We supply machine builders who make cells for repairing and coating worn shafts, moulds and large valve bodies. They bring their own controller and laser source, and need a floor-standing six-axis robot with a laser cladding head to build into each cell.

1. Volume: 100 sets a year.
2. Reach: 1.85 m from the vertical turning axis to the wrist centre, all round, with no dead angle. With the head on, the wrist bends at least 90° each way.
3. Payload: 20 kg at the tool flange, head included, centred up to 80 mm ahead of the flange and 50 mm off its axis.
4. Speed: 175°/s on the three main axes, 360°/s on the first two wrist axes and 500°/s on the last.
5. Repeatability: 0.1 mm at the work.
6. Cladding: a 3 mm spot at 1070 nm that can be widened to 3.5 mm, powder and argon brought to it, and a camera view along the beam. The protective glass changes without tools.
7. It mates with three M16 floor bolts on a 520 mm circle, 120° apart; tools to ISO 9409-1-50-4-M6; a QBH fibre; a C-mount camera; 6 mm hoses with water at 3 bar and argon at 0.1 bar; and a 400 V, 24 V controller through a Han 16 B and a 12-pole M27 connector.
8. Floor space: 800 × 600 mm, sockets included. Mass: at most 350 kg with the head.
9. Metal powder, spatter and splashes are normal. Motors and electrical rooms need IP54.
10. Safety to ISO 10218-1: every axis holds when power fails, each can be released by hand on its own, and the three main axes have mechanical end stops.

The maker has turning, milling, grinding, sheet-metal, welding and paint shops and an assembly hall. It buys castings, forgings, extrusions, mouldings, gears, electronics and optics from established suppliers.

# The design

**What 20 kg at full stretch asks for**

1. I size the drives with the arm level and the load 80 mm ahead of the flange. My mass estimates are 60 kg for the lower arm, 35 for the arm house, 15 for the forearm and 9 for the wrist.
   - Shoulder: 9.81 × (20 × 1.87 + 9 × 1.70 + 15 × 1.27 + 35 × 0.90 + 60 × 0.35) = 1,220 N m.
   - Elbow: 9.81 × (20 × 0.97 + 9 × 0.80 + 15 × 0.39) = about 320 N m.
   - Bend and roll: 20 × 9.81 × √(0.165² + 0.05²) = 34 N m. Turn: 20 × 9.81 × 0.05 = 10 N m.

2. The links are 900 mm from shoulder to elbow, then 115 up and 795 forward, on a shoulder 150 ahead of the waist. Reach is 150 + 900 + √(115² + 795²) = 1,853 mm.

**A waist that turns round its own cables**

3. An in-line waist drive would block the centre. A harness outside at 200 mm radius would then take up π × 0.2 = 0.63 m for each half turn. I use a hollow cycloidal reducer with the motor beside it, through a 34:104 spur pair. Eight cables rise through a 50 mm bore. With 1.2 m free between clamps, half a turn twists them 150° a metre.

4. A fixed stop would leave a dead angle: a 40 mm pin and a 30 mm stop at 182 mm radius take 22°. The pin instead swings a pawl 20° each way, which gives ±180°. The pin is soft steel. In a full-speed overrun it absorbs an estimated 1.1 kJ by bending, and is then replaced.

**A shoulder without a counterweight**

5. Balancing 1,220 N m with a weight at 0.5 m takes 1,220 / (9.81 × 0.5) = 249 kg, which breaks the mass limit. A larger drive is lighter. The 15 N m motor sits in line with a 125:1 cycloidal reducer. Its 20 N m brake holds 20 × 125 = 2,500 N m.

**Wrist motors behind the elbow**

6. Three wrist motors weigh 5.7 kg. At the wrist they would load the shoulder with 5.7 × 9.81 × 1.70 = 95 N m instead of about 50, and their cables would have to pass the roll axis, which turns ±400°. I put them on the back of the arm house. The forearm tube turns for roll. A hollow shaft and a solid one inside it drive bend and turn, through Zerol mitre gears and three spur gears in each wrist cheek. None of the robot's own cables passes the roll axis.

7. Rated torque is the motor's times its ratio at 80%, or the reducer's limit if lower. The two large motors give theirs at full speed only intermittently:

| Axis | Needs, N m | Gives, N m | Speed |
|---|---|---|---|
| Waist | acceleration only | 980 | 175°/s |
| Shoulder | 1,220 | 1,500 | 175°/s |
| Elbow | 320 | 390 | 175°/s |
| Roll | 34 | 54 | 360°/s |
| Bend | 34 | 44 | 360°/s |
| Turn | 10 | 17 | 500°/s |

Stretched out, the arm has about 215 kg m² about the waist, so 980 N m reaches full speed in 215 × 3.05 / 980 = 0.7 s.

8. The waist reducer's own bearings carry the arm, up to 2,450 N m. Standing still, the arm puts about 1,420 N m on them. Accelerating the shoulder at 5.5 rad/s² adds about 980. The builder's controller must therefore hold the shoulder below that figure when stretched and loaded. Turning the waist at full speed with the arm level adds about 340 N m more by centrifugal force, so the limit must then fall to about 3.8 rad/s². With the stretched arm raised by 30° it adds about 1,000 N m, which leaves less than 1 rad/s².

**Iron where bending shows at the spot**

9. Base, turret, lower arm and forearm tube are ductile iron. The slim part of the forearm is 92 to 95 mm outside and 76 inside. A 200 N load, 542 mm beyond its start, bends it about 0.02 mm; aluminium of that section would bend over twice as much. Arm house, gear cover and wrist housing are short and deep, so they are cast aluminium.

10. Three feet suit the bolt circle, and the connector box fills the space behind them. A moment of 2,400 N m pulls a floor bolt with 2,400 / (1.5 × 0.26) = 6.2 kN, which is light for M16: the proof load in class 8.8 is 91 kN.

**The beam straight, the camera bent**

11. Folding the laser would double any mirror tilt in the beam's direction. The beam therefore passes straight through a dichroic mirror, and the camera looks in from the side. The 3 mm mirror shifts the beam by 0.9 mm, so the collimator stands aside by that much.

12. Three powder jets meet the beam 18 mm under the cone, where it is 3 mm wide. Screwing the nozzle down by 10 mm widens the spot to 4.2 mm. The protective glass sits in a drawer with two thumb screws, and the drawer's unlike corners refuse it upside down.

**Oil, powder and cables kept apart**

13. Lip seals part the oil rooms, each with its own plugs. Gaskets close the motor and connector rooms. At the elbow 0.73 m of cable is free. It is clamped at mid-range, so each end twists it 127.5 / 0.73 = 175° a metre.

14. All six motors have 24 V brakes that hold without power. Six buttons on the connector box release them one at a time; each lies 8 mm deep in its own well. A power failure or an emergency stop cuts the controller's 24 V for the brakes, and on that supply the buttons would then do nothing. They draw instead on a 24 V battery in the connector box, which feeds nothing else. The largest brake takes 20 / 24 = 0.83 A, so the battery's 0.8 Ah hold it open for over half an hour. The brake board recharges it from the brakes' supply.

**Making 100 sets a year**

- Sand castings for the large housings, with draft, about 3 mm of stock on machined faces, and feeders or chills at heavy places. This volume repays patterns but not dies.
- Bearing and reducer seats are bored with their screw holes in one set-up where alignment matters.
- Spur gears come from a gear maker, hobbed from 42CrMo4, induction hardened and ground in the bore.
- Large-motor housings are sawn from an extruded profile and bored.
- Head blocks and the tilt housing are milled from 6061-T6. Sheet-metal plates and flat gaskets are laser-cut, and bumpers and grommets moulded.
- Bought: reducers, servos, frameless motor sets, gears, bearings, seals, optics and connectors.

**Assembly and service**

1. Screw the waist reducer into the turret, fit the stop pin, and lower both onto the base. Add cable tube, floor plate and motor.
2. Fit shoulder reducer and motor; the motor's end screw goes in through the reducer's output. Hang the lower arm.
3. Build the arm house with the elbow drive and join it to the arm.
4. Build the forearm in the gear cover, setting bearing preload with a peel shim. Close the arm house and add the wrist motors.
5. Build the wrist from shimmed cartridges and screw it to the tube.
6. Pull in and clamp the harness, screw the release battery into the connector box, fill the oil rooms, close the covers.
7. Align the head on a clean bench and mount it closed, with four screws from the front.

**Check against the brief**

1. Volume: the processes suit 100 sets.
2. Reach 1,853 mm, ±180°: met. Bend with the head: met at ±103°. The bare wrist does ±120°, but a powder tube would meet it, so the builder's controller must be set to ±103°.
3. Payload: met on the worked torques; the link masses are still to be weighed.
4. Speed: met. The tightest is the shoulder's motor, at 175 / 6 × 125.2 = 3,650 of its 3,700 rpm.
5. Repeatability: to be tested for points approached from one side; missed when the wrist reverses. Gear backlash then costs about 0.19 mm at the spot on the turn axis (0.0384 rad / 50 × 248 mm) and 0.12 mm on the bend axis (0.0318 rad / 80 × 298 mm). Reversing the waist at full stretch costs another 0.08 mm through its spur pair, and up to 0.6 mm if its reducer has 1 arc minute of lost motion. Split gears could help the wrist but not the waist reducer, so we ask the buyer: must 0.1 mm hold on reversal too, or can every bead be approached from one side?
6. Cladding: spot range, camera view and tool-free glass met by design; powder catch and nozzle heating to be tested. Bringing powder and argon to the head: missed until a guide carries their hoses along the arm. The jets end only about 8.5 mm above the work; if they overheat or clog in the tests, they must be shortened and the powder's spread worked out again.
7. Interfaces: met by size, with three 18.5 mm holes on a 520 mm circle, four M6 on 50 mm, QBH, C-mount, 6 mm push-in fittings, Han 16 B and 12-pole M27. Water and argon flow at the given pressures are to be tested.
8. Floor space 702 × 512 mm: met. Mass: budgeted at 291 kg with the head, which meets the limit; to be weighed.
9. IP54: to be tested.
10. Holding: met at the shoulder, and at the waist (20 × 112 = 2,240 N m on an upright axis that bears no weight); the brake torques of the four smaller servos are still to be confirmed. Hand release: met by design, also after a power failure or an emergency stop, as the buttons have their own 24 V battery. A released arm falls, so a label, not in the model yet, must say to prop it first. End stops: missed at the shoulder; fitted at waist and elbow, to be tested once the elbow's impact energy and pad force are worked out. The shoulder's rubber pads can't take a full-speed hit gently: about 0.9 kJ, motor included, over 11 mm means 82 kN. Longer buffers must replace them, worked out with the lug for that energy plus the motor's push and the arm's weight; they will cost some of the shoulder's swing. Keeping the waist bearings within 2,450 N m would take 3.05² / (2 × 5.5) = 0.85 rad, or 48°, so the reducer's supplier must first confirm a higher limit for brief shocks. The model that follows has neither these buffers nor the fibre's guide yet, and can't be released without both.

Other trade-offs: the shoulder's acceleration limit at full stretch, and elbow cables at 175 of their rated 180° a metre. That leaves under 4° for clamping off mid-range, so their free length must grow before release. A brake stop at full stretch can briefly load the waist bearings past 2,450 N m, as the shoulder's brake alone gives 2,500. The reducer's confirmed shock limit must cover this, or the brake must be weaker, before it is tested. The fibre, hoses and camera cable have no guide along the arm yet; they run outside it and will limit roll and turn. A sprung guide must carry them along the arm, with slack for the waist's half turn each way, laid out to the fibre's smallest bend radius, since a snagged fibre can burn through. The reducers' pilots and screw circles must be checked against their supplier's drawings.

design.py (build123d, millimetres) builds the pieces and their assembly, and ends with product, the parts list, where each made piece names the folder of its shop programs. Its other words: bodies: what moves as one, the first standing still; joins: how the copies of a body hold; joints: a tree, each at 0 in the pose drawn; stops: copies that meet at the end of a range; couples: gears, screws, belts and cables; followers: pushed along until they touch; cables: drawn only; order: each copy with the way it comes from, and how far; show: about six seconds of the product at work; stands: false if it is held, hung or bolted down; mounted: what a wall, door or bench holds; pushed: stays until it is moved on; yearly: how many are made in a year; spec: the ratings, loads, sizes and flows of such a product; drives: what moves each axis; tools: tool points with their payload; tolerances: datums, sizes and fits that matter, by piece. Part 1 of 5:

FILE: design.py
"""Six-axis floor robot of 1.85 m reach with a laser cladding head.

Each link is drawn in its own frame: x forward, y to the robot's left, z up.
Round pieces are drawn about z. A stepped shape is a list of (diameter, level at which it ends).
"""

import math
from functools import cache

from build123d import *


# ---------------------------------------------------------------- axes and pose
SHOULDER_X, SHOULDER_Z = 150, 445
LOWER_ARM, ELBOW_RISE, FOREARM, FLANGE_X = 900, 115, 795, 85
POSE = {1: 6, 2: 0, 3: 0, 4: 12, 5: 0, 6: -15}
RANGE = {1: (-180, 180), 2: (-95, 155), 3: (-180, 75), 4: (-400, 400), 5: (-120, 120), 6: (-400, 400)}

# ---------------------------------------------------------------- fits and standard parts
STOCK = 3  # on the machined faces of castings
DRAFT = 0.02  # a little over 1 degree
PLAY, TIGHT, SEAT = 0.04, 0.04, 0.01  # off a pilot or a bonded seat, on a pressed seat, on a bearing's ground journal
WIDE_PLAY = 0.16  # off a pilot that is milled, or sits in a milled recess
LEAD = 0.5  # lead-in chamfer
SLIDE = 0.02  # off a ground seat that a keyed gear slides onto
BACKLASH = 0.08  # off the thickness of each spur tooth: 0.16 in a pair, of which the pilots' play can take 0.05
SLIP = 0.03  # on the reamed dowel holes of a piece that comes off
SYNC_MARK = 4  # half-round notches on both sides of each axis, in line at its zero
PITCH = {3: 0.5, 4: 0.7, 5: 0.8, 6: 1, 8: 1.25, 10: 1.5, 12: 1.75}
CLEAR = {3: 3.4, 4: 4.5, 5: 5.5, 6: 6.6, 8: 9, 10: 11, 12: 13.5}
HEAD = {3: (5.5, 2.5), 4: (7, 3), 5: (8.5, 4), 6: (10, 5), 8: (13, 6), 10: (16, 8), 12: (18, 10)}  # across, key
SINK = {3: 6.5, 4: 8, 5: 10, 6: 11, 8: 15, 10: 18, 12: 20}
KEY = {10: (3, 3, 1.8), 12: (4, 4, 2.5), 14: (5, 5, 3), 16: (5, 5, 3), 19: (3, 3, 1.2), 20: (6, 6, 3.5), 22: (6, 6, 3.5)}  # DIN 6885: wide, high, deep in the shaft; 19 is a tube, and has a small key
BEARINGS = {"618/5": (5, 11, 3), "6800": (10, 19, 5), "6801": (12, 21, 5), "6004": (20, 42, 12), "6203": (17, 40, 12), "6205": (25, 52, 15), "6807": (35, 47, 7), "32913": (65, 90, 17), "32916": (80, 110, 20)}
DRY_BEARINGS = {"6004": "2RS", "6203": "2Z", "6205": "2Z"}  # no oil reaches these, so they are closed on both sides
SEALS = {"waist": (200, 230, 13), "tube": (58, 72, 8), "motor": (25, 40, 7), "elbow": (40, 52, 7), "forearm": (100, 120, 10), "pivot": (37, 47, 4), "hub": (20, 30, 7)}
SEAL_RINGS = {"carrier": (26, 34, 4), "shaft": (12, 16, 3), "trunnion": (12, 18, 3)}  # slim lip seals, type G


def polar(radius, angle, centre=(0, 0)):
    return (centre[0] + radius * math.cos(math.radians(angle)), centre[1] + radius * math.sin(math.radians(angle)))


def circle_of(count, d, start=0, centre=(0, 0)):
    return [polar(d / 2, start + 360 * k / count, centre) for k in range(count)]


def corners(u, v, centre=(0, 0)):
    return [(centre[0] + i * u, centre[1] + j * v) for i, j in ((1, 1), (-1, 1), (-1, -1), (1, -1))]


def both_sides(points):
    return [*points, *((p[0], -p[1], *p[2:]) for p in reversed(points))]


def swung(points, angle, centre=(0, 0)):
    return [(*polar(math.hypot(u, v), math.degrees(math.atan2(v, u)) + angle, centre), *corner) for u, v, *corner in points]


def ring_seat(code):
    """The N6 bore that grips a bearing's outer ring."""
    outside = BEARINGS[code][1]
    return round(outside - (0.04 if outside > 80 else 0.02 if outside > 12 else 0.01), 2)


def light_seat(code):
    """The ground M5 bore in steel for a small, thin ring, which a tighter one would pinch."""
    return BEARINGS[code][1] - SEAT


def centres(pair):
    module, pinion, wheel = pair
    return module * (pinion + wheel) / 2


# ---------------------------------------------------------------- gearing: module, pinion, wheel
WAIST_GEARS, ELBOW_GEARS = (2, 34, 104), (1.5, 36, 64)
ROLL_GEARS, SHAFT_GEARS, CHEEK_GEARS = (1.5, 30, 76), (1.5, 30, 30), (1.5, 20, 44)
MITRE_MODULE, MITRE_FACE, SMALL_MITRE, LARGE_MITRE = 2.5, 8, 16, 24  # they run at up to 8.7 and 15.1 m/s, so their teeth are curved and ground
MITRE_CURVE, MITRE_BACKLASH = 19, 0.05  # radius of the teeth along their length; off the thickness of each
REDUCTION = {1: 36.75, 2: 125.21, 3: 69, 4: 30, 5: 80, 6: 50}

# ---------------------------------------------------------------- base
BASE_TOP, BASE_SEAT, BASE_CEILING = 156, 152, 132
BASE_RING = [(424, -STOCK), (420, 92), (384, 118), (266, 138), (260, BASE_TOP + STOCK)]
BASE_ROOM = [(406, -STOCK), (402, 88), (378, 109), (264, BASE_CEILING - STOCK)]
RIB_COUNT, RIB_WIDTH = 16, 22
RIB_SIDE = [(125, 125), (186, 112), (185, 135), (160, 138), (125, 152)]
FLOOR_BOLTS, SLEEVE_AT = circle_of(3, 520), (228, 0)  # for M16
FOOT_TOP, FOOT_SPOT_FACE = 34, 30
DECK_BOSS_AT, DECK_BOSS_D, DECK_BOSS_TOP = polar(195, 96), 24, 120
FRONT_FOOT = both_sides([(190, 60), (288, 58, 10)])
SIDE_FOOT = [(-66, 192), (-98, 256, 8), (-150, 256, 20), (-180, 215, 10), (-180, 110), (-150, 140)]
GUSSET, GUSSET_WIDTH = [(170, -STOCK), (267, -STOCK), (266, 30), (190, 119), (170, 119)], 13
BOX_BACK, BOX_TOP, BOX_HALF = -322, 188, 176
BOX_PLAN = both_sides([(-140, 120), (-186, 140), (-213, BOX_HALF, 6), (BOX_BACK - STOCK - 3, BOX_HALF)])
BOX_MIDDLE, BOX_BEVEL = 97, [(-139, 112), (-190, BOX_TOP + STOCK), (-139, BOX_TOP + STOCK)]
BOX_COVER = (340, 138, 64)  # wide, high, deep
BOX_SCREWS = [*corners(158, 57), (0, 57), (0, -57)]
GASKET, LID_GASKET, SQUEEZED = 2, 1, 0.8  # as cut, and the share of that which is left when fitted
ROOF_PLAN = both_sides([(-210, 120), (-214, BOX_HALF + 2, 4), (-404, BOX_HALF + 2, 4)])
ROOF_SCREWS = corners(30, 140, (-268, 0))
POWER_AT, SIGNAL_AT, BRAKE_BOARD_AT, MEASURING_AT = (85, -24), (-15, -22), (62, 24), (-100, 0)
POWER_SCREWS, SIGNAL_SCREWS = corners(103 / 2, 32 / 2), corners(14, 14)  # Han 16 B; M27 flange socket
BRAKE_BOARD, BRAKE_BOARD_SCREWS, MEASURING_SCREWS = (136, 50, 1.6), corners(36, 16), corners(38, 40)
BUTTON_ROW = 10
BUTTONS = [(18 * k - 45, BUTTON_ROW) for k in range(6)]
BUTTON_GUARD, BUTTON_WELL, BUTTON_GUARD_SCREWS = (134, 24, 10), 16, [(-60, BUTTON_ROW), (60, BUTTON_ROW)]
BOARD_LEVEL, BRAKE_PLUG_Y, SUPPLY_PLUG_X = 44, -10, -60
RELEASE_BATTERY_AT, RELEASE_BATTERY = (-112, 110), (54, 44, 50)  # on the box's front wall; wide, high, deep
BASE_EARTHS, COVER_EARTH_AT, BOX_FRONT = [(120, 112), (96, 112)], (150, 14), -221
LUG_END = (9, 0, 9)
CABLE_WAY, CABLE_WAY_Z, HARNESS_SEAL = (230, 42), 53, 25
ARM_RUNS = [(10, -56, -10.5, -9), (10, -40, 0, -9), (10, -24, 10.5, -9)]  # diameter, y in the cable way, x and y in the cable tube
MOTOR_RUNS, EARTH_RUN = {1: [(10, -8, -14, 8), (6, 8, -5.5, 8)], 2: [(10, 24, 3, 8), (6, 40, 11.5, 8)]}, (6, 56, 18, 8)
TURRET_RUNS = [*MOTOR_RUNS[1], *MOTOR_RUNS[2], EARTH_RUN]
SLACK_LOOP, SLACK_Z = [(-90, 78, 45), (10, 122, 0), (122, 10, -90), (10, -112, 180), (-62, -112, 180), (-118, -56, 90)], 30  # x, y and heading of the bundle under the deck
FLOOR_PLATE, FLOOR_PLATE_Z, FLOOR_RIB_R, FLOOR_PLATE_WAYS = 2, 8, 180, (45, 130, -130, -45)
FLOOR_PLATE_SCREWS = [polar(190, way) for way in FLOOR_PLATE_WAYS]
GRIP, CLAMP_WIDTH, CLAMP_HEIGHT, CLAMP_SEAT = 0.6, 16, 22, 12  # how far a clamp presses its cables; its sizes
HARNESS_BED, HARNESS_CLAMP_X, HARNESS_CLAMP_SCREWS, HARNESS_BRACKET_SCREWS = CABLE_WAY_Z + 5, BOX_FRONT - 12, [(-72, 0), (72, 0)], [(-55, 88), (55, 88)]
PAWL_AT, PAWL_LENGTH, PAWL_WIDTH, PAWL_THICK, PAWL_SWING = (-290, 0), 122, 30, 20, 20
PAWL_Z, PAWL_BOSS_Z, PAWL_PIVOT, PAWL_SOCKET, ABUTMENT = 154, 114, 16, 10, 16
PAWL_THREAD, PAWL_HEAD = 18, 11  # of a shoulder screw ISO 7379 16 x 30
SUMP_WAY, SUMP_R, SUMP_Z, SUMP_FACE = -90 - 180 / RIB_COUNT, 96, 147, 137  # drain of reducer 1, between two ribs

# ---------------------------------------------------------------- axis 1 and turret
WAIST_CARRIER_D, WAIST_CASE_D, WAIST_FLANGE = 176, 250, (182, 202)
WAIST_CARRIER_SCREWS, WAIST_CASE_SCREWS = circle_of(9, 142), circle_of(12, 233, 15)
WAIST_WHEEL_Z, WAIST_WHEEL_SCREWS = 233, circle_of(6, 84)
COLLAR_SCREWS, TUBE_SCREWS = circle_of(4, 243, 45), circle_of(3, 72)
DRUM = [(286, WAIST_FLANGE[0] - STOCK), (282, 270), (268, 284), (226, 302), (180, 302), (164, 279)]
MOTOR_1_AT, MOTOR_1_Z = polar(centres(WAIST_GEARS), 174), 293
SHOULDER = (SHOULDER_X, SHOULDER_Z)
RING_D, RING_MOUTH, RING_FACE, MOTOR_2_Y = 266, 240, -97, -37
NOSE_ROWS = [(252, 218, -52, 72, 30), (274, 248, -56, 80, 36), (345, 262, -74, 84, 62), (425, 280, -80, 4, 10)]  # z, front, right, left, corner
EYE_SIDE = [(104, 290), (104, 400), (60, 500), (80, 552), (-140, 548, 25), (-150, 470, 30), (-67, 400, 40), (-69, 290)]
STOP_PIN_AT, STOP_PIN_D, STOP_PIN_Z = (182, 0), 40, 152
STOP_PIN_DEPTH, STOP_PIN_GROOVE, STOP_SCREW_Z, STOP_WALL_Y = 60, 37, 298, -36
NOSE_SEAT, NOSE_STRIP, NOSE_STRIP_SCREWS = NOSE_ROWS[0][0] + 3, (24, 60, 3), [(212, -32), (212, 4)]
CALIBRATION_PAD_Z = 589
WAIST_FILLER, WAIST_DRAIN, SHOULDER_PLUGS, TURRET_WAY = (-22, 252), (-16, 210), circle_of(2, 180, 100, SHOULDER), (-12, 317)
CLAMP_BED, CLAMP_Y, BRACKET_SCREWS, TURRET_EARTH_AT = TURRET_WAY[1] - 8, 50, [(-41, 6), (-41, 30)], (-60, 16)  # on the drum
ANCHOR_PAD = [(-75, -4), (-34, -4, 6), (-34, 40, 6), (-75, 40)]
LEAD_SPREAD, LEAD_CLAMP_SCREWS = 1.4, [(-35, 0), (35, 0)]  # the motors' cables fan out toward their clamp
SHOULDER_CASE_SCREWS, SHOULDER_ARM_SCREWS = circle_of(12, 221, 15), circle_of(12, 156, 15)
SHOULDER_PILOT, SHOULDER_OUTPUT_D, SHOULDER_OUTPUT_Y = 202, 180, -160

# ---------------------------------------------------------------- motors 1 and 2, from the flange backward
MOTOR_SIDE, MOTOR_FLUTE, SHIELD_CORNER, MOTOR_PILOT, STATOR_D = 130, 21, 8, 100, 116
STACK_START, STACK_END, END_TURNS = 58, 166, 16
MOTOR_PROFILE_BORE, SHIELD_SEAT, CAP_SEAT, SHRINK, STATOR_KEY_WAY = 110, 113, 116.5, 0.1, 45
SHIELD_END, HOUSING_END, CAP_END, LID = 52, 256, 302, 4
MOTOR_SCREWS, TIE_SCREWS = circle_of(4, 160, 45), corners(36, 57)
LID_SCREWS = [*corners(57, 36), (0, 58), (0, -58)]
BRAKE_SCREWS, RESOLVER_SCREWS = circle_of(3, 86, 60), circle_of(2, 62, 90)
FRONT_BEARING_Z, CAP_SPIGOT, RESOLVER_SEAT, CAP_FLOOR = 14, 236, 252, 254
BRAKE_Z, RESOLVER_END = CAP_SPIGOT - 45, RESOLVER_SEAT + 21
RETAINER_Z, RETAINER_SCREWS = FRONT_BEARING_Z + BEARINGS["6205"][2], circle_of(3, 66)
GEAR_SEAT, GEAR_SHOULDER, GEAR_KEY_Z, SHAFT_END = 22, -8, -29, -49
INPUT_FLOOR = 1 - MOTOR_2_Y - SHAFT_END  # of the bore in the input gear of axis 2
MOTOR_PLUG, PLUG_LEDGE, PLUG_PLATE, LEAD_WAY = (50, 48, 20), 277, 4, -135  # mated: long, wide, high
PLUG_SCREWS, PLUG_PLATE_SCREWS, PLUG_POLES = both_sides([(0, 29)]), both_sides([(0, 44)]), [7.62 * (k - 2.5) for k in range(6)]
MOTOR_EARTH_WAY = 138
MOTOR_EARTH_AT = polar(43, MOTOR_EARTH_WAY)
GLAND_Z, GLAND_BORE, GLAND_SCREWS, GLAND_LANES = 282, 21, circle_of(3, 35, 30), (-3.5, 5.5)

# ---------------------------------------------------------------- lower arm, from axis 2
ARM_PARTING, ARM_WALL = -138, 6
ARM_HALF_WIDTHS = [(127, 0), (108, 200), (85, 770), (85, LOWER_ARM)]
ARM_SIDE = [(-182, -130), (-182, 110), (-177, 212), (-153, 770), (-144, 860), (-142, 990), (-99, 990), (-99, 783), (-74, 770), (-92, 214), (-126, 211), (-126, 142), (-135, 136), (-135, -130)]
ARM_ROWS = [(212, 108, -177, -120, 66, -92), (770, 85, -153, -95, 52, -74)]  # z, half width, back, facet, half ridge, ridge
ARM_WINDOWS, ARM_STUDS, ARM_SLOTS = [(470, -84), (625, -79)], [(92, 240, -176), (86, 432, -168), (76, 645, -158)], [285, 620]
SHOULDER_BLOCK, ELBOW_BLOCK = (50, 150, 215), (66, 756, 782)  # half width, from, to
ARM_PAD_SCREWS, ARM_DIMPLE = [(-162, 287), (-146, 283), (-130, 287)], (114.5, -151, 104)
LIFTING_SCREWS = [(-36, 192, -86), (36, 192, -86), (-44, 769, -72), (44, 769, -72)]
BUMPER, ELBOW_BUMPER, BUMPER_FOOT = (34, 36, 22), (22, 26, 18), (16, 5)  # wide, long, high
BUMPER_SPOTS = [(SHOULDER_BLOCK[0], -103, 194), (ELBOW_BLOCK[0], -83, 748)]
CLAMP_SPOTS, CLAMP_SCREWS = [(64, 175, -183), (0, 697, -160)], [(-28, 0), (28, 0)]
ELBOW_LOOP = [((46, -172, 778), (9, 1, 4), (-0.4, 0.7, 0.8)), ((208, -166, 888), (-1, -6, 7), (0.2, 0.9, 0.8)), ((62, -266, 916), (-9, 2, -3), (-0.4, -0.6, 1))]  # the bundle's middle, its heading, and the way across it
ELBOW_CASE_SCREWS, ELBOW_ARM_SCREWS, ELBOW_WHEEL_SCREWS = circle_of(12, 156, 15), circle_of(8, 100, 22.5), circle_of(6, 56)
ELBOW_PILOT, ELBOW_OUTPUT_D, ELBOW_OUTPUT_Y, ELBOW_FACE = 142, 122, -109, -70
SHOULDER_SCREW_Y, ELBOW_SCREW_Y, SHOULDER_RECESS, ELBOW_RECESS = -174, -130, 184, 122
ELBOW_LANES = circle_of(3, 15, -30)

# ---------------------------------------------------------------- arm house, from axis 4 above axis 3
ELBOW = (0, -ELBOW_RISE)
HOUSE_BACK, GEAR_FLOOR, HOUSE_SEAM, COVER_FLOOR, COVER_FRONT, NOSE_END = 7, 25, 86, 125, 153, 266
HOUSE_LEFT, HOUSE_RIGHT, HOUSE_TOP = 98, -68, 117
HOUSE_SECTION = [(HOUSE_LEFT, -128, 14), (HOUSE_LEFT, 94, 10), (72, HOUSE_TOP, 14), (-40, HOUSE_TOP, 16), (HOUSE_RIGHT, 86, 16), (HOUSE_RIGHT, -50, 20), (-12, -84, 10), (0, -128, 12)]
GEAR_ROOM = [(71, -27, 9), (71, 97, 12), (30, 107, 12), (-32, 107, 12), (-42, 64, 9), (-60, 52, 9), (-60, -27, 9)]
ROLL_ROOM_D, ROLL_ROOM_FLOOR = 122, 55
COVER_SCREWS, COVER_SEAT = [(87, 69), (87, -37), (87, -111), (14, -113), (-56, 76)], 112
COVER_POCKETS = [(67, 28, 4), (67, 92, 10), (26, 105, 10), (-26, 105, 10), (-36, 56, 5), (-14, 63), (14, 63), (40, 51), (58, 28, 3)], [(68, -44, 5), (68, -93, 8), (10, -93, 6), (10, -69, 5), (36, -62, 8), (54, -44, 5)]
COVER_WEB = (148, 154)  # cast across the bore to clamp the piece by, then bored out
COVER_DOWELS = [(87, 20), (50, -116)]
LEVEL_PLUG_AT, LEVEL_PLUG_Y, COVER_DRAIN_AT, COVER_DRAIN_Z, OIL_RETURN = (44, 70), HOUSE_RIGHT + 3, (135, 2), -98, (1, -65)
HOOD_SCREWS = [(86, 84), (86, -12), (-55, 78), (-56, -12)]
HOOD_FLOOR, HOOD_BACK, SHELL = -27, -220, 4
HOOD_SEAT = -2
HOOD_SKIRT = [([(94, -27), (109, -27), (109, -23), (94, -8)], 9), ([(91, -23.5), (97, -23.5), (97, -21), (91, -15)], -165)]
TUB_ROOT = [(-4, -30, 8), (-40, -27.5, 20), (-172, -27.5, 8), (-174, -60, 20), (-146, -124, 20), (-108, -166, 20), (-4, -206, 5)]
TUB_END = [(-8, -50, 8), (-50, -33, 20), (-142, -41, 14), (-159, -62, 20), (-139, -118, 20), (-107, -147, 20), (-8, -177, 5)]
TUB_SIDE, TUB_SCREWS = 186, [(-60, -36), (-129, -60), (-128, -108), (-92, -160)]
MOTOR_PLATE = [(HOUSE_BACK + 1, -28), (-139, -28, 10), (-137, -128, 14), (-104, -168, 10), (-4, -205), (HOUSE_BACK + 1, -205)]
TUB_MOUTH = [(20, -42), (-48, -42), (-52, -44), (-119, -44, 3), (-119, -139, 3), (-90, -151), (-78, -167), (-6, -194), (20, -194)]
TUB_SEAL, TUB_SEAL_X, TUB_SEAL_WIDTH = 5, HOUSE_BACK - 2.5, 8
MOTOR_3_WAY, MOTOR_4_WAY, MOTOR_5_WAY, MOTOR_6_WAY = 162, 66, 130, 15
MOTOR_3_AT = polar(centres(ELBOW_GEARS), MOTOR_3_WAY, ELBOW)
BATH_PAD, BATH_PAD_Y = [(-8, -8, 7), (24, -8), (24, 28), (-8, 28)], -20  # keeps the elbow motor's inner screw hole out of the oil bath
ELBOW_PLUGS, ELBOW_PLUG_Y = [polar(24, way, MOTOR_3_AT) for way in (125, 200)], -53
WRIST_MOTORS = {4: polar(centres(ROLL_GEARS), MOTOR_4_WAY), 5: polar(centres(SHAFT_GEARS), MOTOR_5_WAY), 6: polar(centres(SHAFT_GEARS), MOTOR_6_WAY)}
SERVOS = {60: (13, 50, 70, 5, 14, 30, 105, 140, 160), 90: (20, 80, 100, 6, 16, 40, 100, 135, 160)}  # flute, pilot, screw circle, screw, shaft, its length, ends of stator, brake, resolver
GUARD_X, GUARD_SCREWS = 104, [(-52, -102), (-32, -148)]
GUARD_PLAN = [(-97, -157, 3), (-17, -157, 3), (-17, -120, 3), (-46, -90, 3), (-97, -90, 3)]
JUNCTIONS = {"Junction block": ((42, -130), (38, 96, 34)), "Resolver block": ((73, -152), (14, 52, 24))}  # place; wide, long and high when mated
CABLE_ROOM_FLOOR, CABLE_ROOM_SIDE, CABLE_ROOM_Z = 60, 85, (-194, -42)
LEAD_TUNNEL, LEAD_TUNNEL_Y = [(26, -130, 6), (54, -130, 6), (54, 30, 30), (0, 30), (0, 2), (26, 2, 14)], (76, 91)

# ---------------------------------------------------------------- forearm, in the same frame
TUBE_START, REAR_TAPER_X, FRONT_TAPER_X, TUBE_END = 128, 127, 232, 605
TUBE_SKIN = [(150, NOSE_END + 2), (147, 276), (135, 289), (110, 308), (98, 322), (95, 338), (92, 552), (100, 564), (122, 585), (124, 589)]
ROLL_HUB_SCREWS, WRIST_SCREWS, WRIST_SEAT, WRIST_DOWEL = circle_of(6, 53.5), circle_of(4, 108), TUBE_END - 20, polar(53, 45)
SCREW_NOTCH, SCREW_NOTCH_FLOOR = (18, 40, 3.5), 47.5  # width, length and corner of the notches for the wrist's screws
CARRIER_SEAT, CARRIER_D = 94, 96  # pilots in the tube and in the wrist
ROLL_SEAT, ROLL_FLANGE, ROLL_PILOT, ROLL_HUB_X = 93, 79, 92, 115
ROLL_CASE_SCREWS, ROLL_OUTPUT_SCREWS, ROLL_GEAR_SCREWS = circle_of(8, 101, 22.5), circle_of(6, 40, 30), circle_of(6, 64)
WHEEL_6_X, WHEEL_5_X, ROLL_GEAR_X = 28, 43, 59
FLOATING_SEAT_END = TUBE_START + 16.5  # the inner shafts' rear bearing floats 0.5 each way, as they grow against the tube
CIRCLIP, CIRCLIP_GROOVE = (1.75, 4.1, 5.9, 2.5), (44.5, 1.85)  # DIN 472 42 x 1.75 behind their front bearing: thickness, back, lugs and eyes; diameter and width

# ---------------------------------------------------------------- wrist, from its centre
WRIST_BACK = TUBE_END - FOREARM
IDLER_X = -centres(CHEEK_GEARS)
CROSS_X = 2 * IDLER_X
NECK_ROWS = [(WRIST_BACK + 10, 59.5, 60.5, 56), (-124, 59.4, 60, 34), (-66, 58, 54, 24)]  # x, half width, half height, corner
WRIST_PAD_X, WRIST_PAD = -148, [(11, 0), (10, 37, 7.5), (-10, 37, 7.5), (-11, 0), (-10, -33, 7.5), (10, -33, 7.5)]
CHEEK_R, CHEEK_TAIL, CHEEK_TAIL_R = 72, -70, 54
FORK_HALF, TILT_HALF, CHEEK_FACE, COVER_TOP = 38, 36, 60, 74
CHEEK_SCREWS = both_sides([(58, 24), (20, 60), (-35, 55), (-90, 40)])
CHEEK_PLUG_AT, CHEEK_PLUG_Z = (-78, 0), COVER_TOP + 1  # its collar stands on the cover, not in it, so that its end is 2.5 clear of the teeth
WRIST_PLUG_AT, WRIST_PLUG_Y = (WRIST_PAD_X, 26), CHEEK_FACE - 3
CHEEK_OIL_WAYS, TILT_PLUG_AT, TILT_PLUG_Z = both_sides([(-74, 20)]), (15, 0), 35
O_RING, O_RING_Z, O_RING_GROOVE = (44, 2), 44, (44.8, 2.8)  # bore and cord; floor and width
CHEEK_DOWELS = both_sides([(-62, 46)])
BEND_CASE_SCREWS, BEND_OUTPUT_SCREWS, TRUNNION_SCREWS = circle_of(8, 102, 22.5), circle_of(6, 31, 30), circle_of(4, 58, 45)
TURN_CASE_SCREWS, TURN_OUTPUT_SCREWS = circle_of(6, 62, 30), circle_of(6, 21)
SLEEVE_D, SLEEVE_SCREWS, SLEEVE_FLANGE = 44, both_sides([(0, 27)]), [(29, 0, 22), (0, 37, 6.5), (-29, 0, 22), (0, -37, 6.5)]
MITRE_SHIM = 0.5  # under each cartridge, peeled to set the play of its mitre gears
PIVOT_BEARING_Y, CHEEK_POCKET = 24.5, CHEEK_FACE + 8.5
TAIL_BEARING_Y, TAIL_RELIEF, TAIL_ROOM = CHEEK_POCKET - 0.5, 9, 0.3  # the bend input's outer bearing, and the room on each side of its inner ring
TAIL_BEARING_END = TAIL_BEARING_Y + BEARINGS["618/5"][2]
CHEEK_SEAT, TILT_FRONT, FLANGE_BACK = 50, 40, 70
TOOL_SCREWS, TOOL_DOWEL = circle_of(4, 50, 45), (0, -25)  # ISO 9409-1-50-4-M6

# ---------------------------------------------------------------- head, from where the beam crosses axis 6
BEAM_X, BRANCH_Y, MIRROR_Z = 166, 76, 14
SPLITTER = (82, 78, -30, 52)  # deep, wide, from, to
UPPER_BLOCK, TOP_BLOCK, LOWER_BLOCK, NOZZLE_PLATE = (74, 64, 52, 130), (52, 48, 130, 151), (74, 64, -94, -30), (58, 54, -104, -94)
FILTER_BLOCK = (52, 46, 50, 99)
BLOCK_SCREWS, TOP_SCREWS, PLATE_SCREWS, FILTER_SCREWS = corners(17, 25), corners(20, 17), corners(23, 20), corners(20, 17)
ADAPTER_SCREWS, MIRROR_LID_SCREWS = corners(32, 25, (0, 11)), circle_of(3, 56, 90)
BRANCH_SCREWS, BRANCH_FLANGE = corners(31, 16, (0, 11)), 6
DRAWER_Z, WINDOW_Z, GAS_WAY_Y = -76, -75, 23
DRAWER_WAY = [(19, DRAWER_Z + 8, 6.2), (-19, DRAWER_Z + 8, 6.2), (-19, DRAWER_Z - 8, 9.5), (19, DRAWER_Z - 8, 9.5)]  # its unlike corners refuse a drawer that is upside down
DRAWER_SCREWS, GAS_PORTS = [(-26, DRAWER_Z), (26, DRAWER_Z)], [(-6, -60), (6, -60)]
POWDER_LEAN, POWDER_AT, POWDER_WAYS = 32, (36, -190), (30, 150, 270)  # the jets meet 18 under the cone, where the beam has spread to 3 across
POWDER_BORE, JET_D, JET_SEAT, JET_END = 1.5, 3, 3.05, -57  # the powder flies 11 from the jets' ends, and lands 2.7 to 3.4 wide
BEAM_WAY, BEAM_SHIFT, WINDOW_D = 26, 0.9, 30  # the beam is 21 across; the collimator stands aside by what the dichroic mirror shifts it
NOZZLE_TOP, NOZZLE_TIP, NOZZLE_TURN = -145, -230, 25
NOZZLE_CONE = [(82, -194), (36, NOZZLE_TIP + 4)]
NOZZLE_THREAD, BARREL_SHOULDER, BARREL_END, LOCK_RING = 50, -135, -161, 7
CENTRING_D, CENTRING_SEAT, CENTRING_Z, CENTRING_PLAY = 38, -97, -100.5, 1
COOLING_PORTS, COOLING_CROSS_Y = [(-26, 78.5), (8, 78.5)], -17.5
COLLIMATOR_Z, FOCUS_LENS_Z, FILTER_Z, CAMERA_TUBE_END, PORT_Z = 74, -53, 67, 146, 205
WATER_X, WATER_Z, WATER_SEAT, WATER_CROSS_Y, WATER_PLUG_X = 15, -181, 24, -16, 23
WATER_PORTS = [(-WATER_X, WATER_Z), (WATER_X, WATER_Z)]
MIRROR, FOLD_SCREW = 3, (-22.5, MIRROR_Z)


# ================================================================ sketches and features
CUT, KEEP = Mode.SUBTRACT, Mode.INTERSECT
WAY = {"X": Vector(1, 0, 0), "Y": Vector(0, 1, 0), "Z": Vector(0, 0, 1)}
CENTRE = [(0, 0)]


def across(axis, level):
    """The sketch plane across an axis. Its coordinates are (y, z), (x, z) or (x, y)."""
    return {"X": Plane.YZ.offset(level), "Y": Plane.XZ.offset(-level), "Z": Plane.XY.offset(level)}[axis]


def seats(axis, level, spots=CENTRE, way=1):
    """Places on that plane, with z along the axis or against it."""
    plane = across(axis, level)
    return [Plane(plane.from_local_coords(spot), plane.x_dir, WAY[axis] * way).location for spot in spots]


def outline(points, inset=0):
    """A polygon, drawn in by inset; a third number rounds that corner."""
    flat = [Vector(p[:2]) for p in points]
    hand = math.copysign(1, sum(a.cross(b).Z for a, b in zip(flat, flat[1:] + flat[:1])))
    inward = [Vector(0, 0, hand).cross(b - a).normalized() for a, b in zip(flat, flat[1:] + flat[:1])]
    flat = [p + (inward[k - 1] + inward[k]) * (inset / (1 + inward[k - 1].dot(inward[k]))) for k, p in enumerate(flat)]
    with BuildSketch() as sketch:
        Polygon(*flat[:: int(hand)], align=None)
        for corner, point in zip(flat, points):
            if len(point) > 2:
                fillet(sketch.vertices().sort_by_distance(corner)[0], point[2])
    return sketch.sketch


def oblong(width, height, radius=0, spots=CENTRE, turn=0):
    with BuildSketch() as sketch:
        with Locations(*spots):
            if radius:
                RectangleRounded(width, height, radius, rotation=turn)
            else:
                Rectangle(width, height, rotation=turn)
    return sketch.sketch


def slot(length, width, spots=CENTRE, turn=0):
    with BuildSketch() as sketch:
        with Locations(*spots):
            SlotOverall(length, width, rotation=turn)
    return sketch.sketch


def fluted(side, flute):
    """A motor's square, with its corners hollowed for the screws."""
    with BuildSketch() as sketch:
        Rectangle(side, side)
        with Locations(*corners(side / 2, side / 2)):
            Circle(flute, mode=CUT)
        fillet(sketch.vertices(), side / 40)
    return sketch.sketch


def prism(axis, sketch, start, end, mode=Mode.ADD):
    extrude(across(axis, start) * sketch, amount=end - start, dir=WAY[axis], mode=mode)


def blend(axis, sections, mode=Mode.ADD, ruled=True):
    """A loft through (sketch, level) sections."""
    loft([(across(axis, level) * sketch).face() for sketch, level in sections], ruled=ruled, mode=mode)


def drafted(axis, points, start, end, angle=1.5, mode=Mode.ADD):
    blend(axis, [(outline(points), start), (outline(points, abs(end - start) * math.tan(math.radians(angle))), end)], mode)


def parted(axis, points, start, end, mode=Mode.ADD):
    """With draft both ways from a parting at level 0."""
    blend(axis, [(outline(points, abs(level) * DRAFT), level) for level in sorted({start, min(max(0, start), end), end})], mode)


def spun(axis, profile, spots=CENTRE, mode=Mode.ADD, closed=False):
    """Revolves (diameter, level) points about the axis at each spot."""
    points = profile if closed else [(0, profile[0][1]), *(p for p in profile if p[0]), (0, profile[-1][1])]
    with BuildPart() as tool:
        revolve(Plane.XZ * outline([(p[0] / 2, *p[1:]) for p in points]), Axis.Z)
    with Locations(*seats(axis, 0, spots)):
        add(tool.part, mode=mode)


def disc(axis, d, start, end, spots=CENTRE, mode=Mode.ADD):
    spun(axis, [(d, start), (d, end)], spots, mode)


def boss(axis, d, start, end, spots=CENTRE, mode=Mode.ADD):
    """A cast boss or dimple with draft; d is the size of its end."""
    spun(axis, [(d + abs(end - start) / 8, start), (d, end)], spots, mode)


def stairs(start, steps):
    levels = [start, *(end for _, end in steps)]
    return [(d, level) for k, (d, _) in enumerate(steps) for level in levels[k : k + 2]]


def bore(axis, start, steps, spots=CENTRE, lead=LEAD):
    """A stepped bore with a lead-in at its mouth."""
    d, way = steps[0][0], math.copysign(1, steps[0][1] - start)
    mouth = [(d + 2 * lead, start), (d, start + way * lead)] if lead else [(d, start)]
    spun(axis, mouth + stairs(start, steps)[1:], spots, CUT)


def drilled(axis, d, start, end, spots=CENTRE):
    disc(axis, d, start, end, spots, CUT)


def sunk(axis, size, start, seat, end, spots):
    """Counterbored holes for cap screws."""
    bore(axis, start, [(SINK[size], seat), (CLEAR[size], end)], spots, 0)


def blind(axis, d, core, start, depth, extra, spots):
    way = math.copysign(1, depth)
    floor = start + depth + way * extra
    spun(axis, [*stairs(start, [(d, start + depth), (core, floor)]), (0, floor + way * core / 2 * math.tan(math.radians(20)))], spots, CUT)


def tapped(axis, size, start, depth, spots=CENTRE):
    """Blind threads, drilled three pitches deeper; the sign of depth is their way."""
    blind(axis, size, size - PITCH[size], start, depth, 3 * PITCH[size], spots)


def reamed(axis, d, start, depth, spots, over=0):
    blind(axis, d + over, d - 0.2, start, depth, 1, spots)


def sync_mark(axis, rim, way, start, end, centre=(0, 0)):
    """A notch along a rim of that radius."""
    drilled(axis, SYNC_MARK, start, end, [polar(rim + 0.5, way, centre)])


def turned(start, outside, inside=(), lead=LEAD):
    """A stepped shaft or sleeve about z, with all its outer edges chamfered."""
    back = stairs(start, inside) if inside else [(0, start), (0, outside[-1][1])]
    ring = [Vector(d / 2, z) for d, z in stairs(start, outside) + back[::-1]]
    points = []
    for before, corner, after in zip(ring[-1:] + ring, ring, ring[1:] + ring[:1]):
        a, b = before - corner, after - corner
        size = min(lead, 0.4 * a.length, 0.4 * b.length)
        points += [corner + a.normalized() * size, corner + b.normalized() * size] if corner.X and size > 0.1 and b.cross(a).Z > 0 else [corner]
    spun("Z", [(2 * p.X, p.Y) for p in points], closed=True)


def keyway_top(d):
    _, high, deep = KEY[d]
    return d / 2 + high - deep + 0.2


def keyway(d, start, end):
    prism("Z", oblong(keyway_top(d), KEY[d][0], spots=[(keyway_top(d) / 2, 0)]), start, end, CUT)


def keyseat(d, middle, length):
    prism("X", slot(length, KEY[d][0], [(0, middle)], 90), d / 2 - KEY[d][2], d, CUT)


def half_tooth(module, count, radius, shift=0, thinned=BACKLASH):
    """Half the angle that a 20 degree involute tooth spans at a radius."""
    pressure = math.radians(20)
    roll = math.acos(min(1, module * count / 2 * math.cos(pressure) / radius))
    at_pitch = (math.pi / 2 + 2 * shift * math.tan(pressure) - thinned / module) / count
    return math.degrees(at_pitch + math.tan(pressure) - pressure - math.tan(roll) + roll)


def tip_d(module, count, shift=0):
    return module * (count + 2 + 2 * shift)


def teeth(module, count, start, end, shift=0):
    """A spur gear's toothed body, with a tooth on +x."""
    tip = tip_d(module, count, shift) / 2
    root = tip - 2.25 * module
    foot = max(root, module * count / 2 * math.cos(math.radians(20)))
    flank = [(r, half_tooth(module, count, r, shift)) for r in (foot, (foot + tip) / 2, tip)]
    half = flank[0][1]
    with BuildLine(mode=Mode.PRIVATE) as tooth:
        for side in (-1, 1):
            ThreePointArc(*(polar(r, side * a) for r, a in flank))
            if foot > root:
                Line(polar(root, side * half), polar(foot, side * half))
        ThreePointArc(*(polar(tip, side * flank[2][1]) for side in (-1, 0, 1)))
        Line(polar(root, half), polar(root, 360 / count - half))
    rim = Wire([edge.rotate(Axis.Z, 360 * k / count) for k in range(count) for edge in tooth.edges()])
    prism("Z", Face(rim), start, end)


def mitre_heel(count, height):
    """Radius and level of a point on the back cone, so high above the pitch cone."""
    pitch_r, step = MITRE_MODULE * count / 2, height * math.sqrt(0.5)
    return pitch_r + step, pitch_r - step


def mitre_flank(count, height, side, size):
    """A point on a flank of the gap that lies on +x; size is 1 at the heel."""
    (r, z), virtual = mitre_heel(count, height), count * math.sqrt(2)
    gap = math.radians(180 / count - half_tooth(MITRE_MODULE, virtual, MITRE_MODULE * virtual / 2 + height, thinned=MITRE_BACKLASH) * math.sqrt(2))
    spot = Vector(r * math.cos(gap), side * r * math.sin(gap), z)
    return spot * (size * MITRE_MODULE * count / (spot.X + spot.Z))


def mitre(count, back, hub, d, hand, keyed=True):
    """A Zerol mitre gear with its apex at the origin: a spiral gear whose spiral angle is 0 in mid-face, so that it thrusts only against its back.
    hub is (diameter, end); hand is 1 for right and -1 for left."""
    module, pitch_r = MITRE_MODULE, MITRE_MODULE * count / 2
    cone = pitch_r * math.sqrt(2)
    toe = 1 - MITRE_FACE / cone
    tip_r, tip_z = mitre_heel(count, 0.8 * module)
    front = math.ceil(mitre_heel(count, -module)[1] * toe + 0.5)
    rim = [(2 * (2 * pitch_r * toe - front), front), (2 * tip_r * toe, tip_z * toe), (2 * tip_r, tip_z), (2 * (2 * pitch_r - back), back)]
    sections = []
    for along in (-0.8 * MITRE_FACE, 0, 0.8 * MITRE_FACE):
        size = (1 + toe) / 2 + along / cone
        with BuildLine() as gap:
            for side in (-1, 1):
                ThreePointArc(*(mitre_flank(count, height, side, size) for height in (-module, 0, module)))
            for height in (-module, module):
                Line(mitre_flank(count, height, -1, size), mitre_flank(count, height, 1, size))
        sections.append(Face(gap.wire()).rotate(Axis.Z, hand * math.degrees(along**2 / (2 * MITRE_CURVE) / (pitch_r * size))))
    with BuildPart() as cutter:
        loft(sections)
    with BuildPart() as piece:
        spun("Z", [(d, front), *rim, (hub[0], back), hub, (d + 0.6, hub[1]), (d, hub[1] - 0.3)], closed=True)
        with PolarLocations(0, count, 180 / count):
            add(cutter.part, mode=CUT)
        if keyed:
            keyway(d, front, hub[1])
    return piece.part


# ================================================================ base
def rib(side, width):
    """An upright cast rib along x, thinner at its top."""
    low, high = min(z for _, z in side), max(z for _, z in side)
    with BuildPart() as piece:
        prism("Y", outline(side), -width, width)
        half = width / 2 + (high - low) / 45
        prism("X", outline([(-half, low), (half, low), (width / 2, high), (-width / 2, high)]), 0, 300, KEEP)
    return piece.part


def pawl_fan(more=0, reach=110):
    """All that the pawl sweeps, or an outline so much wider."""
    half = PAWL_WIDTH / 2 + more
    heel, tip = swung([(0, half), (reach, half)], PAWL_SWING, PAWL_AT)
    with BuildSketch() as sketch:
        with BuildLine():
            flanks = Polyline(*both_sides([heel, tip]))
            ThreePointArc(flanks @ 0, polar(half, 180, PAWL_AT), flanks @ 1)
        make_face()
    return sketch.sketch


def sump():
    """Along x: a channel under the reducer, a well inside the seal's collar, and the M10 drain with its seat."""
    with BuildPart() as piece:
        prism("Z", oblong(SUMP_R, 11, spots=[(SUMP_R / 2, 0)]), BASE_SEAT - 3, BASE_TOP)
        disc("Z", 13, SUMP_Z - 6, BASE_TOP, [(SUMP_R, 0)])
        spun("X", stairs(SUMP_R, [(10 - PITCH[10], SUMP_FACE - 11), (10, SUMP_FACE)]), [(0, SUMP_Z)])
        prism("Z", oblong(12, 30, 5.5, [(SUMP_FACE + 6, 0)]), SUMP_Z - 8.5, BASE_TOP + STOCK)
    return piece.part


@cache
def base_casting():
    with BuildPart() as piece:
        drafted("Z", BOX_PLAN, -STOCK, BOX_TOP + STOCK, 1)
        spun("Z", [(408, 100), (414, BOX_TOP + STOCK)], mode=CUT)  # way of the stop pin
        prism("Y", outline(BOX_BEVEL), -BOX_HALF, BOX_HALF, CUT)
        spun("Z", BASE_RING)
        with Locations(*(Rot(0, 0, 360 * k / RIB_COUNT) for k in range(1, RIB_COUNT))):
            add(rib(RIB_SIDE, RIB_WIDTH))
        for plan in (FRONT_FOOT, SIDE_FOOT, both_sides(SIDE_FOOT)[len(SIDE_FOOT) :]):
            drafted("Z", plan, -STOCK, FOOT_TOP, 2)
        with Locations(Pos(0, 49), Pos(0, -49), Rot(0, 0, 112), Rot(0, 0, -112)):
            add(rib(GUSSET, GUSSET_WIDTH))
        boss("Z", DECK_BOSS_D, 96, DECK_BOSS_TOP, [DECK_BOSS_AT])
        spun("Z", BASE_ROOM, mode=CUT)
        drafted("Z", both_sides([(162, 50, 8), (205, 50)]), 122, -STOCK, 1)  # wall behind the front bolt
        with BuildPart():  # ribs that carry the floor plate
            for way in FLOOR_PLATE_WAYS:
                drafted("Z", swung([(FLOOR_RIB_R, -9, 5), (210, -9), (210, 9), (FLOOR_RIB_R, 9, 5)], way), 114, FLOOR_PLATE_Z - STOCK, 1)
            spun("Z", [(d + 2, z + 1) for d, z in BASE_ROOM], mode=KEEP)
        drafted("Z", both_sides([(169, 44, 8), (300, 44)]), 150, FOOT_TOP, 1.2, CUT)
        prism("X", oblong(332, 170, 12, [(0, BOX_MIDDLE - 3)]), BOX_FRONT, BOX_BACK + 16, CUT)
        prism("X", oblong(290, 96, 12, [(0, BOX_MIDDLE)]), -230, BOX_BACK - 10, CUT)
        prism("X", oblong(*CABLE_WAY, 12, [(0, CABLE_WAY_Z)]), -150, -230, CUT)  # cable way
        boss("Z", 18, 182, 170, ROOF_SCREWS)
        with BuildPart():  # floor and abutments of the stop pawl
            prism("Z", pawl_fan(ABUTMENT, 88), PAWL_Z - 12, 182)
            prism("Z", oblong(34, 36, 12, [PAWL_AT]), PAWL_BOSS_Z, PAWL_Z)
            prism("X", oblong(400, 400), BOX_BACK, BOX_FRONT + 4, KEEP)
        blend("Z", [(pawl_fan(-STOCK - 1), PAWL_Z + STOCK), (pawl_fan(1 - STOCK), BOX_TOP + STOCK)], CUT)
        drafted("Z", swung([(124, -10), (SUMP_FACE + 2.5, -10), (SUMP_FACE + 2.5, 10), (124, 10)], SUMP_WAY), 134, BASE_TOP + STOCK)  # pad of the drain
    return piece.part


def make_base():
    with BuildPart() as piece:
        add(base_casting())
        prism("Z", oblong(700, 600), -STOCK, 0, CUT)
        drilled("Z", 280, BASE_TOP, BASE_TOP + STOCK)
        prism("Z", oblong(700, 600), BOX_TOP, BOX_TOP + STOCK, CUT)
        prism("X", oblong(400, 500), BOX_BACK, BOX_BACK - 10, CUT)
        bore("Z", BASE_TOP, [(WAIST_CARRIER_D, BASE_SEAT)])
        drilled("Z", 170, BASE_CEILING - STOCK - 1, BASE_CEILING)
        bore("Z", BASE_CEILING, [(SEALS["tube"][0], BASE_SEAT)])
        drilled("Z", CLEAR[12], BASE_CEILING, BASE_SEAT, WAIST_CARRIER_SCREWS)
        bore("Z", FOOT_TOP, [(FOOT_SPOT_FACE, FOOT_TOP - 2), (18.5, 0)], FLOOR_BOLTS, 0)
        drilled("Z", 14, FOOT_TOP, 0, [SLEEVE_AT])  # for the locating sleeve
        prism("Z", oblong(30, 16, 6.5, [(290, y) for y in (-38, 0, 38)]), 0, 8, CUT)  # notches for a lever
        tapped("Z", 5, BASE_CEILING, 11, TUBE_SCREWS)
        tapped("Z", 5, BASE_TOP, -11, COLLAR_SCREWS)
        tapped("Z", 5, BOX_TOP, -11, ROOF_SCREWS)
        prism("Z", pawl_fan(), PAWL_Z, BOX_TOP, CUT)
        drilled("Z", PAWL_WIDTH + 2, PAWL_Z, BOX_TOP, [PAWL_AT])
        bore("Z", PAWL_Z, [(PAWL_PIVOT, PAWL_Z - PAWL_SOCKET)], [PAWL_AT])
        tapped("Z", 12, PAWL_Z - PAWL_SOCKET, -PAWL_THREAD - 3, [PAWL_AT])
        add(sump(), rotation=(0, 0, SUMP_WAY), mode=CUT)
        tapped("X", 5, BOX_FRONT, 9, BASE_EARTHS)
        tapped("X", 5, BOX_FRONT, 11, HARNESS_BRACKET_SCREWS)
        tapped("X", 4, BOX_FRONT, 8, swung(junction_screws(RELEASE_BATTERY), 0, RELEASE_BATTERY_AT))
        for way, spot in zip(FLOOR_PLATE_WAYS, FLOOR_PLATE_SCREWS):
            prism("Z", oblong(24, 32, 6.5, [spot], way), 0, FLOOR_PLATE_Z, CUT)
        tapped("Z", 5, FLOOR_PLATE_Z, 11, FLOOR_PLATE_SCREWS)
        tapped("X", 6, BOX_BACK, 11.2, [(y, z + BOX_MIDDLE) for y, z in BOX_SCREWS])
    return piece.part


@cache
def socket_cover_casting():
    wide, high, deep = BOX_COVER
    with BuildPart() as piece:
        drafted("Z", [(*p, 8) for p in corners(wide / 2, high / 2)], -STOCK, deep)
        with BuildPart(mode=CUT):
            drafted("Z", corners(wide / 2 - 5, high / 2 - 5), -STOCK, deep - 6)
            prism("Z", oblong(30, 30, 6.5, corners(166.5, 65.5)), -STOCK, deep, CUT)  # posts for the screws
            prism("Z", slot(30, 13, [(0, 65.5), (0, -65.5)], 90), -STOCK, deep, CUT)
        boss("Z", 9, deep - 2, BOARD_LEVEL - 1, board_screws())
        boss("Z", 11, deep - 2, BOARD_LEVEL - 1, [COVER_EARTH_AT])
    return piece.part


def board_screws():
    return swung(BRAKE_BOARD_SCREWS, 0, BRAKE_BOARD_AT) + swung(MEASURING_SCREWS, 0, MEASURING_AT)


def make_socket_cover():
    deep = BOX_COVER[2]
    with BuildPart() as piece:
        add(socket_cover_casting())
        prism("Z", oblong(400, 200), -STOCK, 0, CUT)
        drilled("Z", 10, BOARD_LEVEL - 1, BOARD_LEVEL, board_screws())
        tapped("Z", 3, BOARD_LEVEL, 8, board_screws())
        drilled("Z", 13, BOARD_LEVEL - 1, BOARD_LEVEL, [COVER_EARTH_AT])
        tapped("Z", 5, BOARD_LEVEL, 9, [COVER_EARTH_AT])
        drilled("Z", CLEAR[6], 0, deep, BOX_SCREWS)
        prism("Z", oblong(86, 35, 5.5, [POWER_AT]), deep - 7, deep, CUT)  # cut-out for a Han 16 B housing
        drilled("Z", 24, deep - 7, deep, [SIGNAL_AT])
        bore("Z", deep, [(15, deep - 1), (10, deep - 7)], swung(BUTTONS, 0, BRAKE_BOARD_AT), 0)  # spot-faced, so that each plunger stays 0.5 off its switch
        drilled("Z", 4, deep - 7, deep, swung(POWER_SCREWS, 0, POWER_AT) + swung(SIGNAL_SCREWS, 0, SIGNAL_AT) + swung(BUTTON_GUARD_SCREWS, 0, BRAKE_BOARD_AT))  # M4
    return piece.part


def make_button_guard():
    """Each brake release button lies 8 deep in a well of its own, where only a fingertip reaches it (ISO 10218-1)."""
    wide, high, thick = BUTTON_GUARD
    with BuildPart() as piece:
        prism("Z", oblong(wide, high, 4, [(0, BUTTON_ROW)]), 0, thick)
        drilled("Z", BUTTON_WELL, 0, thick, BUTTONS)
        sunk("Z", 4, thick, thick / 2, 0, BUTTON_GUARD_SCREWS)
    return piece.part

def make_socket_gasket():
    with BuildPart() as piece:
        prism("Z", oblong(*BOX_COVER[:2], 8), 0, GASKET)
        prism("Z", oblong(296, 98, 12), 0, GASKET, CUT)
        drilled("Z", 7, 0, GASKET, BOX_SCREWS)
    return piece.part


def way_height(d):
    """Of a cable that lies against the bracket in the connector box."""
    return HARNESS_BED - d / 2


def make_harness_seal():
    """Shuts the connector box from the room under the deck. Its way squeezes it by a quarter of its height. It is slit with a knife to take the cables."""
    wide, high = CABLE_WAY
    with BuildPart() as piece:
        prism("Z", oblong(wide + 14, high + 14, 19, [(0, CABLE_WAY_Z)]), 0, HARNESS_SEAL)
        for d, lane, *_ in ARM_RUNS + TURRET_RUNS:
            drilled("Z", d, 0, HARNESS_SEAL, [(lane, way_height(d))])
    return piece.part


def comb(lanes, screws):
    """A clamp with a groove for each (diameter, x) cable."""
    with BuildPart() as piece:
        half = screws[-1][0] + 7
        prism("Y", outline([(-half, 0), (half, 0), (half, CLAMP_HEIGHT, 4), (-half, CLAMP_HEIGHT, 4)]), -CLAMP_WIDTH / 2, CLAMP_WIDTH / 2)
        for d, x in lanes:
            prism("Y", slot(2 * (d - GRIP), d + 0.4, [(x, 0)], 90), -CLAMP_WIDTH / 2, CLAMP_WIDTH / 2, CUT)
        sunk("Z", 5, CLAMP_HEIGHT, CLAMP_SEAT, 0, screws)
    return piece.part


def make_harness_clamp():
    return comb([(d, lane) for d, lane, *_ in ARM_RUNS + TURRET_RUNS], HARNESS_CLAMP_SCREWS)


def make_harness_bracket():
    """Anchors the harness in the connector box, so that no pull or twist reaches the plugs. It is clamped onto the cables on the bench."""
    face = HARNESS_CLAMP_X - CLAMP_WIDTH / 2
    with BuildPart() as piece:
        prism("X", outline([(-80, HARNESS_BED), (80, HARNESS_BED), (80, 96, 6), (-80, 96, 6)]), face, BOX_FRONT)
        drilled("X", CLEAR[5], face, BOX_FRONT, HARNESS_BRACKET_SCREWS)
        tapped("Z", 5, HARNESS_BED, 10, [(HARNESS_CLAMP_X, y) for y, _ in HARNESS_CLAMP_SCREWS])
    return piece.part


def make_floor_plate():
    """Shuts the base's underside; the harness's slack loop lies on it."""
    with BuildPart() as piece:
        disc("Z", 400, 0, FLOOR_PLATE)
        prism("Z", oblong(80, 106, 8, [(200, 0)]), 0, FLOOR_PLATE, CUT)
        drilled("Z", CLEAR[5], 0, FLOOR_PLATE, FLOOR_PLATE_SCREWS)
    return piece.part


def make_box_roof():
    with BuildPart() as piece:
        prism("Z", outline(ROOF_PLAN), 0, 4)
        spun("Z", [(11.2, 4), (CLEAR[5], 1.15), (CLEAR[5], 0)], ROOF_SCREWS, CUT)
    return piece.part


def make_rating_plate():
    with BuildPart() as piece:
        prism("Z", oblong(66, 52, 3), 0, 4)
    return piece.part


# ================================================================ turret
def stop_lug():
    """Side view of the lug that the shoulder's bumpers meet one degree past each end of the range."""
    face = SHOULDER_BLOCK[0] + BUMPER[2]
    back, front = RANGE[2]
    end = [(face, 142), (face, 180), (face + 14, 180), (face + 22, 154)]
    return swung(end[:3], -front - 1, SHOULDER) + [(100, 284)] + swung([(-u, v) for u, v in reversed(end)], 1 - back, SHOULDER)


@cache
def turret_casting():
    """Parted at y = 0, through axis 1."""
    motor_x = MOTOR_1_AT[0]
    with BuildPart() as piece:
        spun("Z", DRUM)
        prism("Z", outline([(-62, -68), (-45, -95), (45, -95), (62, -68)]), 275, DRUM[4][1])  # foot of the eye plate
        prism("X", outline([(-68, DRUM[4][1]), (-130, DRUM[4][1] - 2), (-130, 310), (-68, 310)]), -120, 120, CUT)
        with BuildPart():
            blend("Z", [(outline([(84, right, 6), (front, right, 22), (front, left - corner, 12), (front - corner * 1.5, left, 12), (84, left, 6)]), z) for z, front, right, left, corner in NOSE_ROWS])
            parted("Y", [(60, 440), (60, NOSE_ROWS[0][0] + 0.1), *((front - 0.1, z + 0.1) for z, front, *_ in NOSE_ROWS)], -90, 90, KEEP)
        spun("Y", [(RING_D, RING_FACE - STOCK), (RING_D + 3.6, 0), (RING_D + 1, 70)], [SHOULDER])
        drafted("Y", [(70, 545), (-62, 400, 40), (-66, 272), (-52, 272), (-47, 392, 30), (60, 500)], -70, -30)  # back brace
        prism("Z", outline([(0, 72), (90, 22, 80), (300, -1), (300, 100), (0, 100)]), 426, 600, CUT)  # slant of the ring's mouth
        blend("Z", [(outline([(190, 90), (300, 10), (300, 100), (190, 100)]), 346), (outline([(150, 15), (300, -1), (300, 100), (150, 100)]), 426)], CUT)
        blend("Z", [(outline([(front - corner * 1.5 - 31, left + 20), (front + 29, left - corner - 20), (320, 120)]), z) for z, front, _, left, corner in NOSE_ROWS], CUT)
        drafted("Y", EYE_SIDE, -68, -82, 2)
        prism("Y", outline([(83, 280), (104, 280), (104, 340), (83, 340)]), -68, -50)  # joins it to the nose
        boss("Y", 46, -83, -67, [(-108, 512)], CUT)  # lifting eye
        blend("Y", [(slot(56 + more, 34 + more, [TURRET_WAY]), y) for more, y in ((0, -68), (2.2, -125))], CUT)  # cable way
        with BuildPart():  # the lug's lower end runs on under the nose
            blend("Y", [(outline(stop_lug()), -121), (outline(stop_lug(), -121 * DRAFT), 0)])
            prism("Z", outline([(-50, -69), (102, -69), (102, 10), (-50, 10)]), 240, 400, CUT)
        parted("Y", [(*p, 3) for p in corners(21, 14, (SHOULDER_X - 14, CALIBRATION_PAD_Z - 10))], RING_FACE + 1, 8)  # pad for the calibration tool
        prism("Y", oblong(40, 36, spots=[(SHOULDER_X + RING_D / 2 - 5, 441)]), -14, 10, CUT)  # notch in the ring's rim
        spun("Y", [(RING_MOUTH - 12, MOTOR_2_Y - 2), (RING_MOUTH - 3, MOTOR_2_Y + 3), (RING_MOUTH + 4, 100)], [SHOULDER], CUT)
        prism("Y", oblong(136, 136, 12, [SHOULDER]), MOTOR_2_Y - 4, MOTOR_2_Y + STOCK)
        spun("Y", [(27, -45), (24, 32)], [polar(120, 18, SHOULDER)])
        boss("Y", 26, -45, -30, SHOULDER_PLUGS)
        with BuildPart():
            boss("Z", 96, 275, 212, [MOTOR_1_AT])
            boss("Z", 70, 275, 212, [(motor_x - 17, 0)])
            parted("Y", corners(90, 50, (motor_x, 263)), -90, 90, KEEP)
        with BuildPart():
            drafted("Z", [(*p, 12) for p in corners(67, 66, (motor_x - 1, MOTOR_1_AT[1]))], 266, MOTOR_1_Z + STOCK)
            parted("Y", corners(77, 30, (motor_x + 10, 297)), -90, 90, KEEP)
        drafted("Z", ANCHOR_PAD, 275, MOTOR_1_Z + STOCK, 3)
        boss("Y", 28, 110, 146, [WAIST_FILLER])
        boss("Y", 30, 120, 146, [WAIST_DRAIN])
        spun("Z", [(WAIST_CASE_D - 6, WAIST_FLANGE[0] - STOCK), (WAIST_CASE_D - 7, WAIST_FLANGE[1] - STOCK - 1), (208, WAIST_FLANGE[1] - STOCK), (208, 228), (250, 229), (250, 258), (236, 264)], mode=CUT)
        drilled("Z", 84, 229, MOTOR_1_Z + STOCK, [MOTOR_1_AT])
        spun("Y", [(SHOULDER_PILOT - 5, RING_FACE - STOCK), (SHOULDER_PILOT - 7.5, -57), (MOTOR_PILOT - 7, -57), (MOTOR_PILOT - 5, 0)], [SHOULDER], CUT)
        drafted("Y", [(150, 285, 6), (233, 285, 8), (239, 333, 5), (196, 316, 30), (150, 309, 6)], -90, STOP_WALL_Y, mode=CUT)  # pocket for the stop pin's screw
        drafted("X", [(*p, 3) for p in corners(8.5, 20.5, (-12, 292))], 270, 241, mode=CUT)
    return piece.part
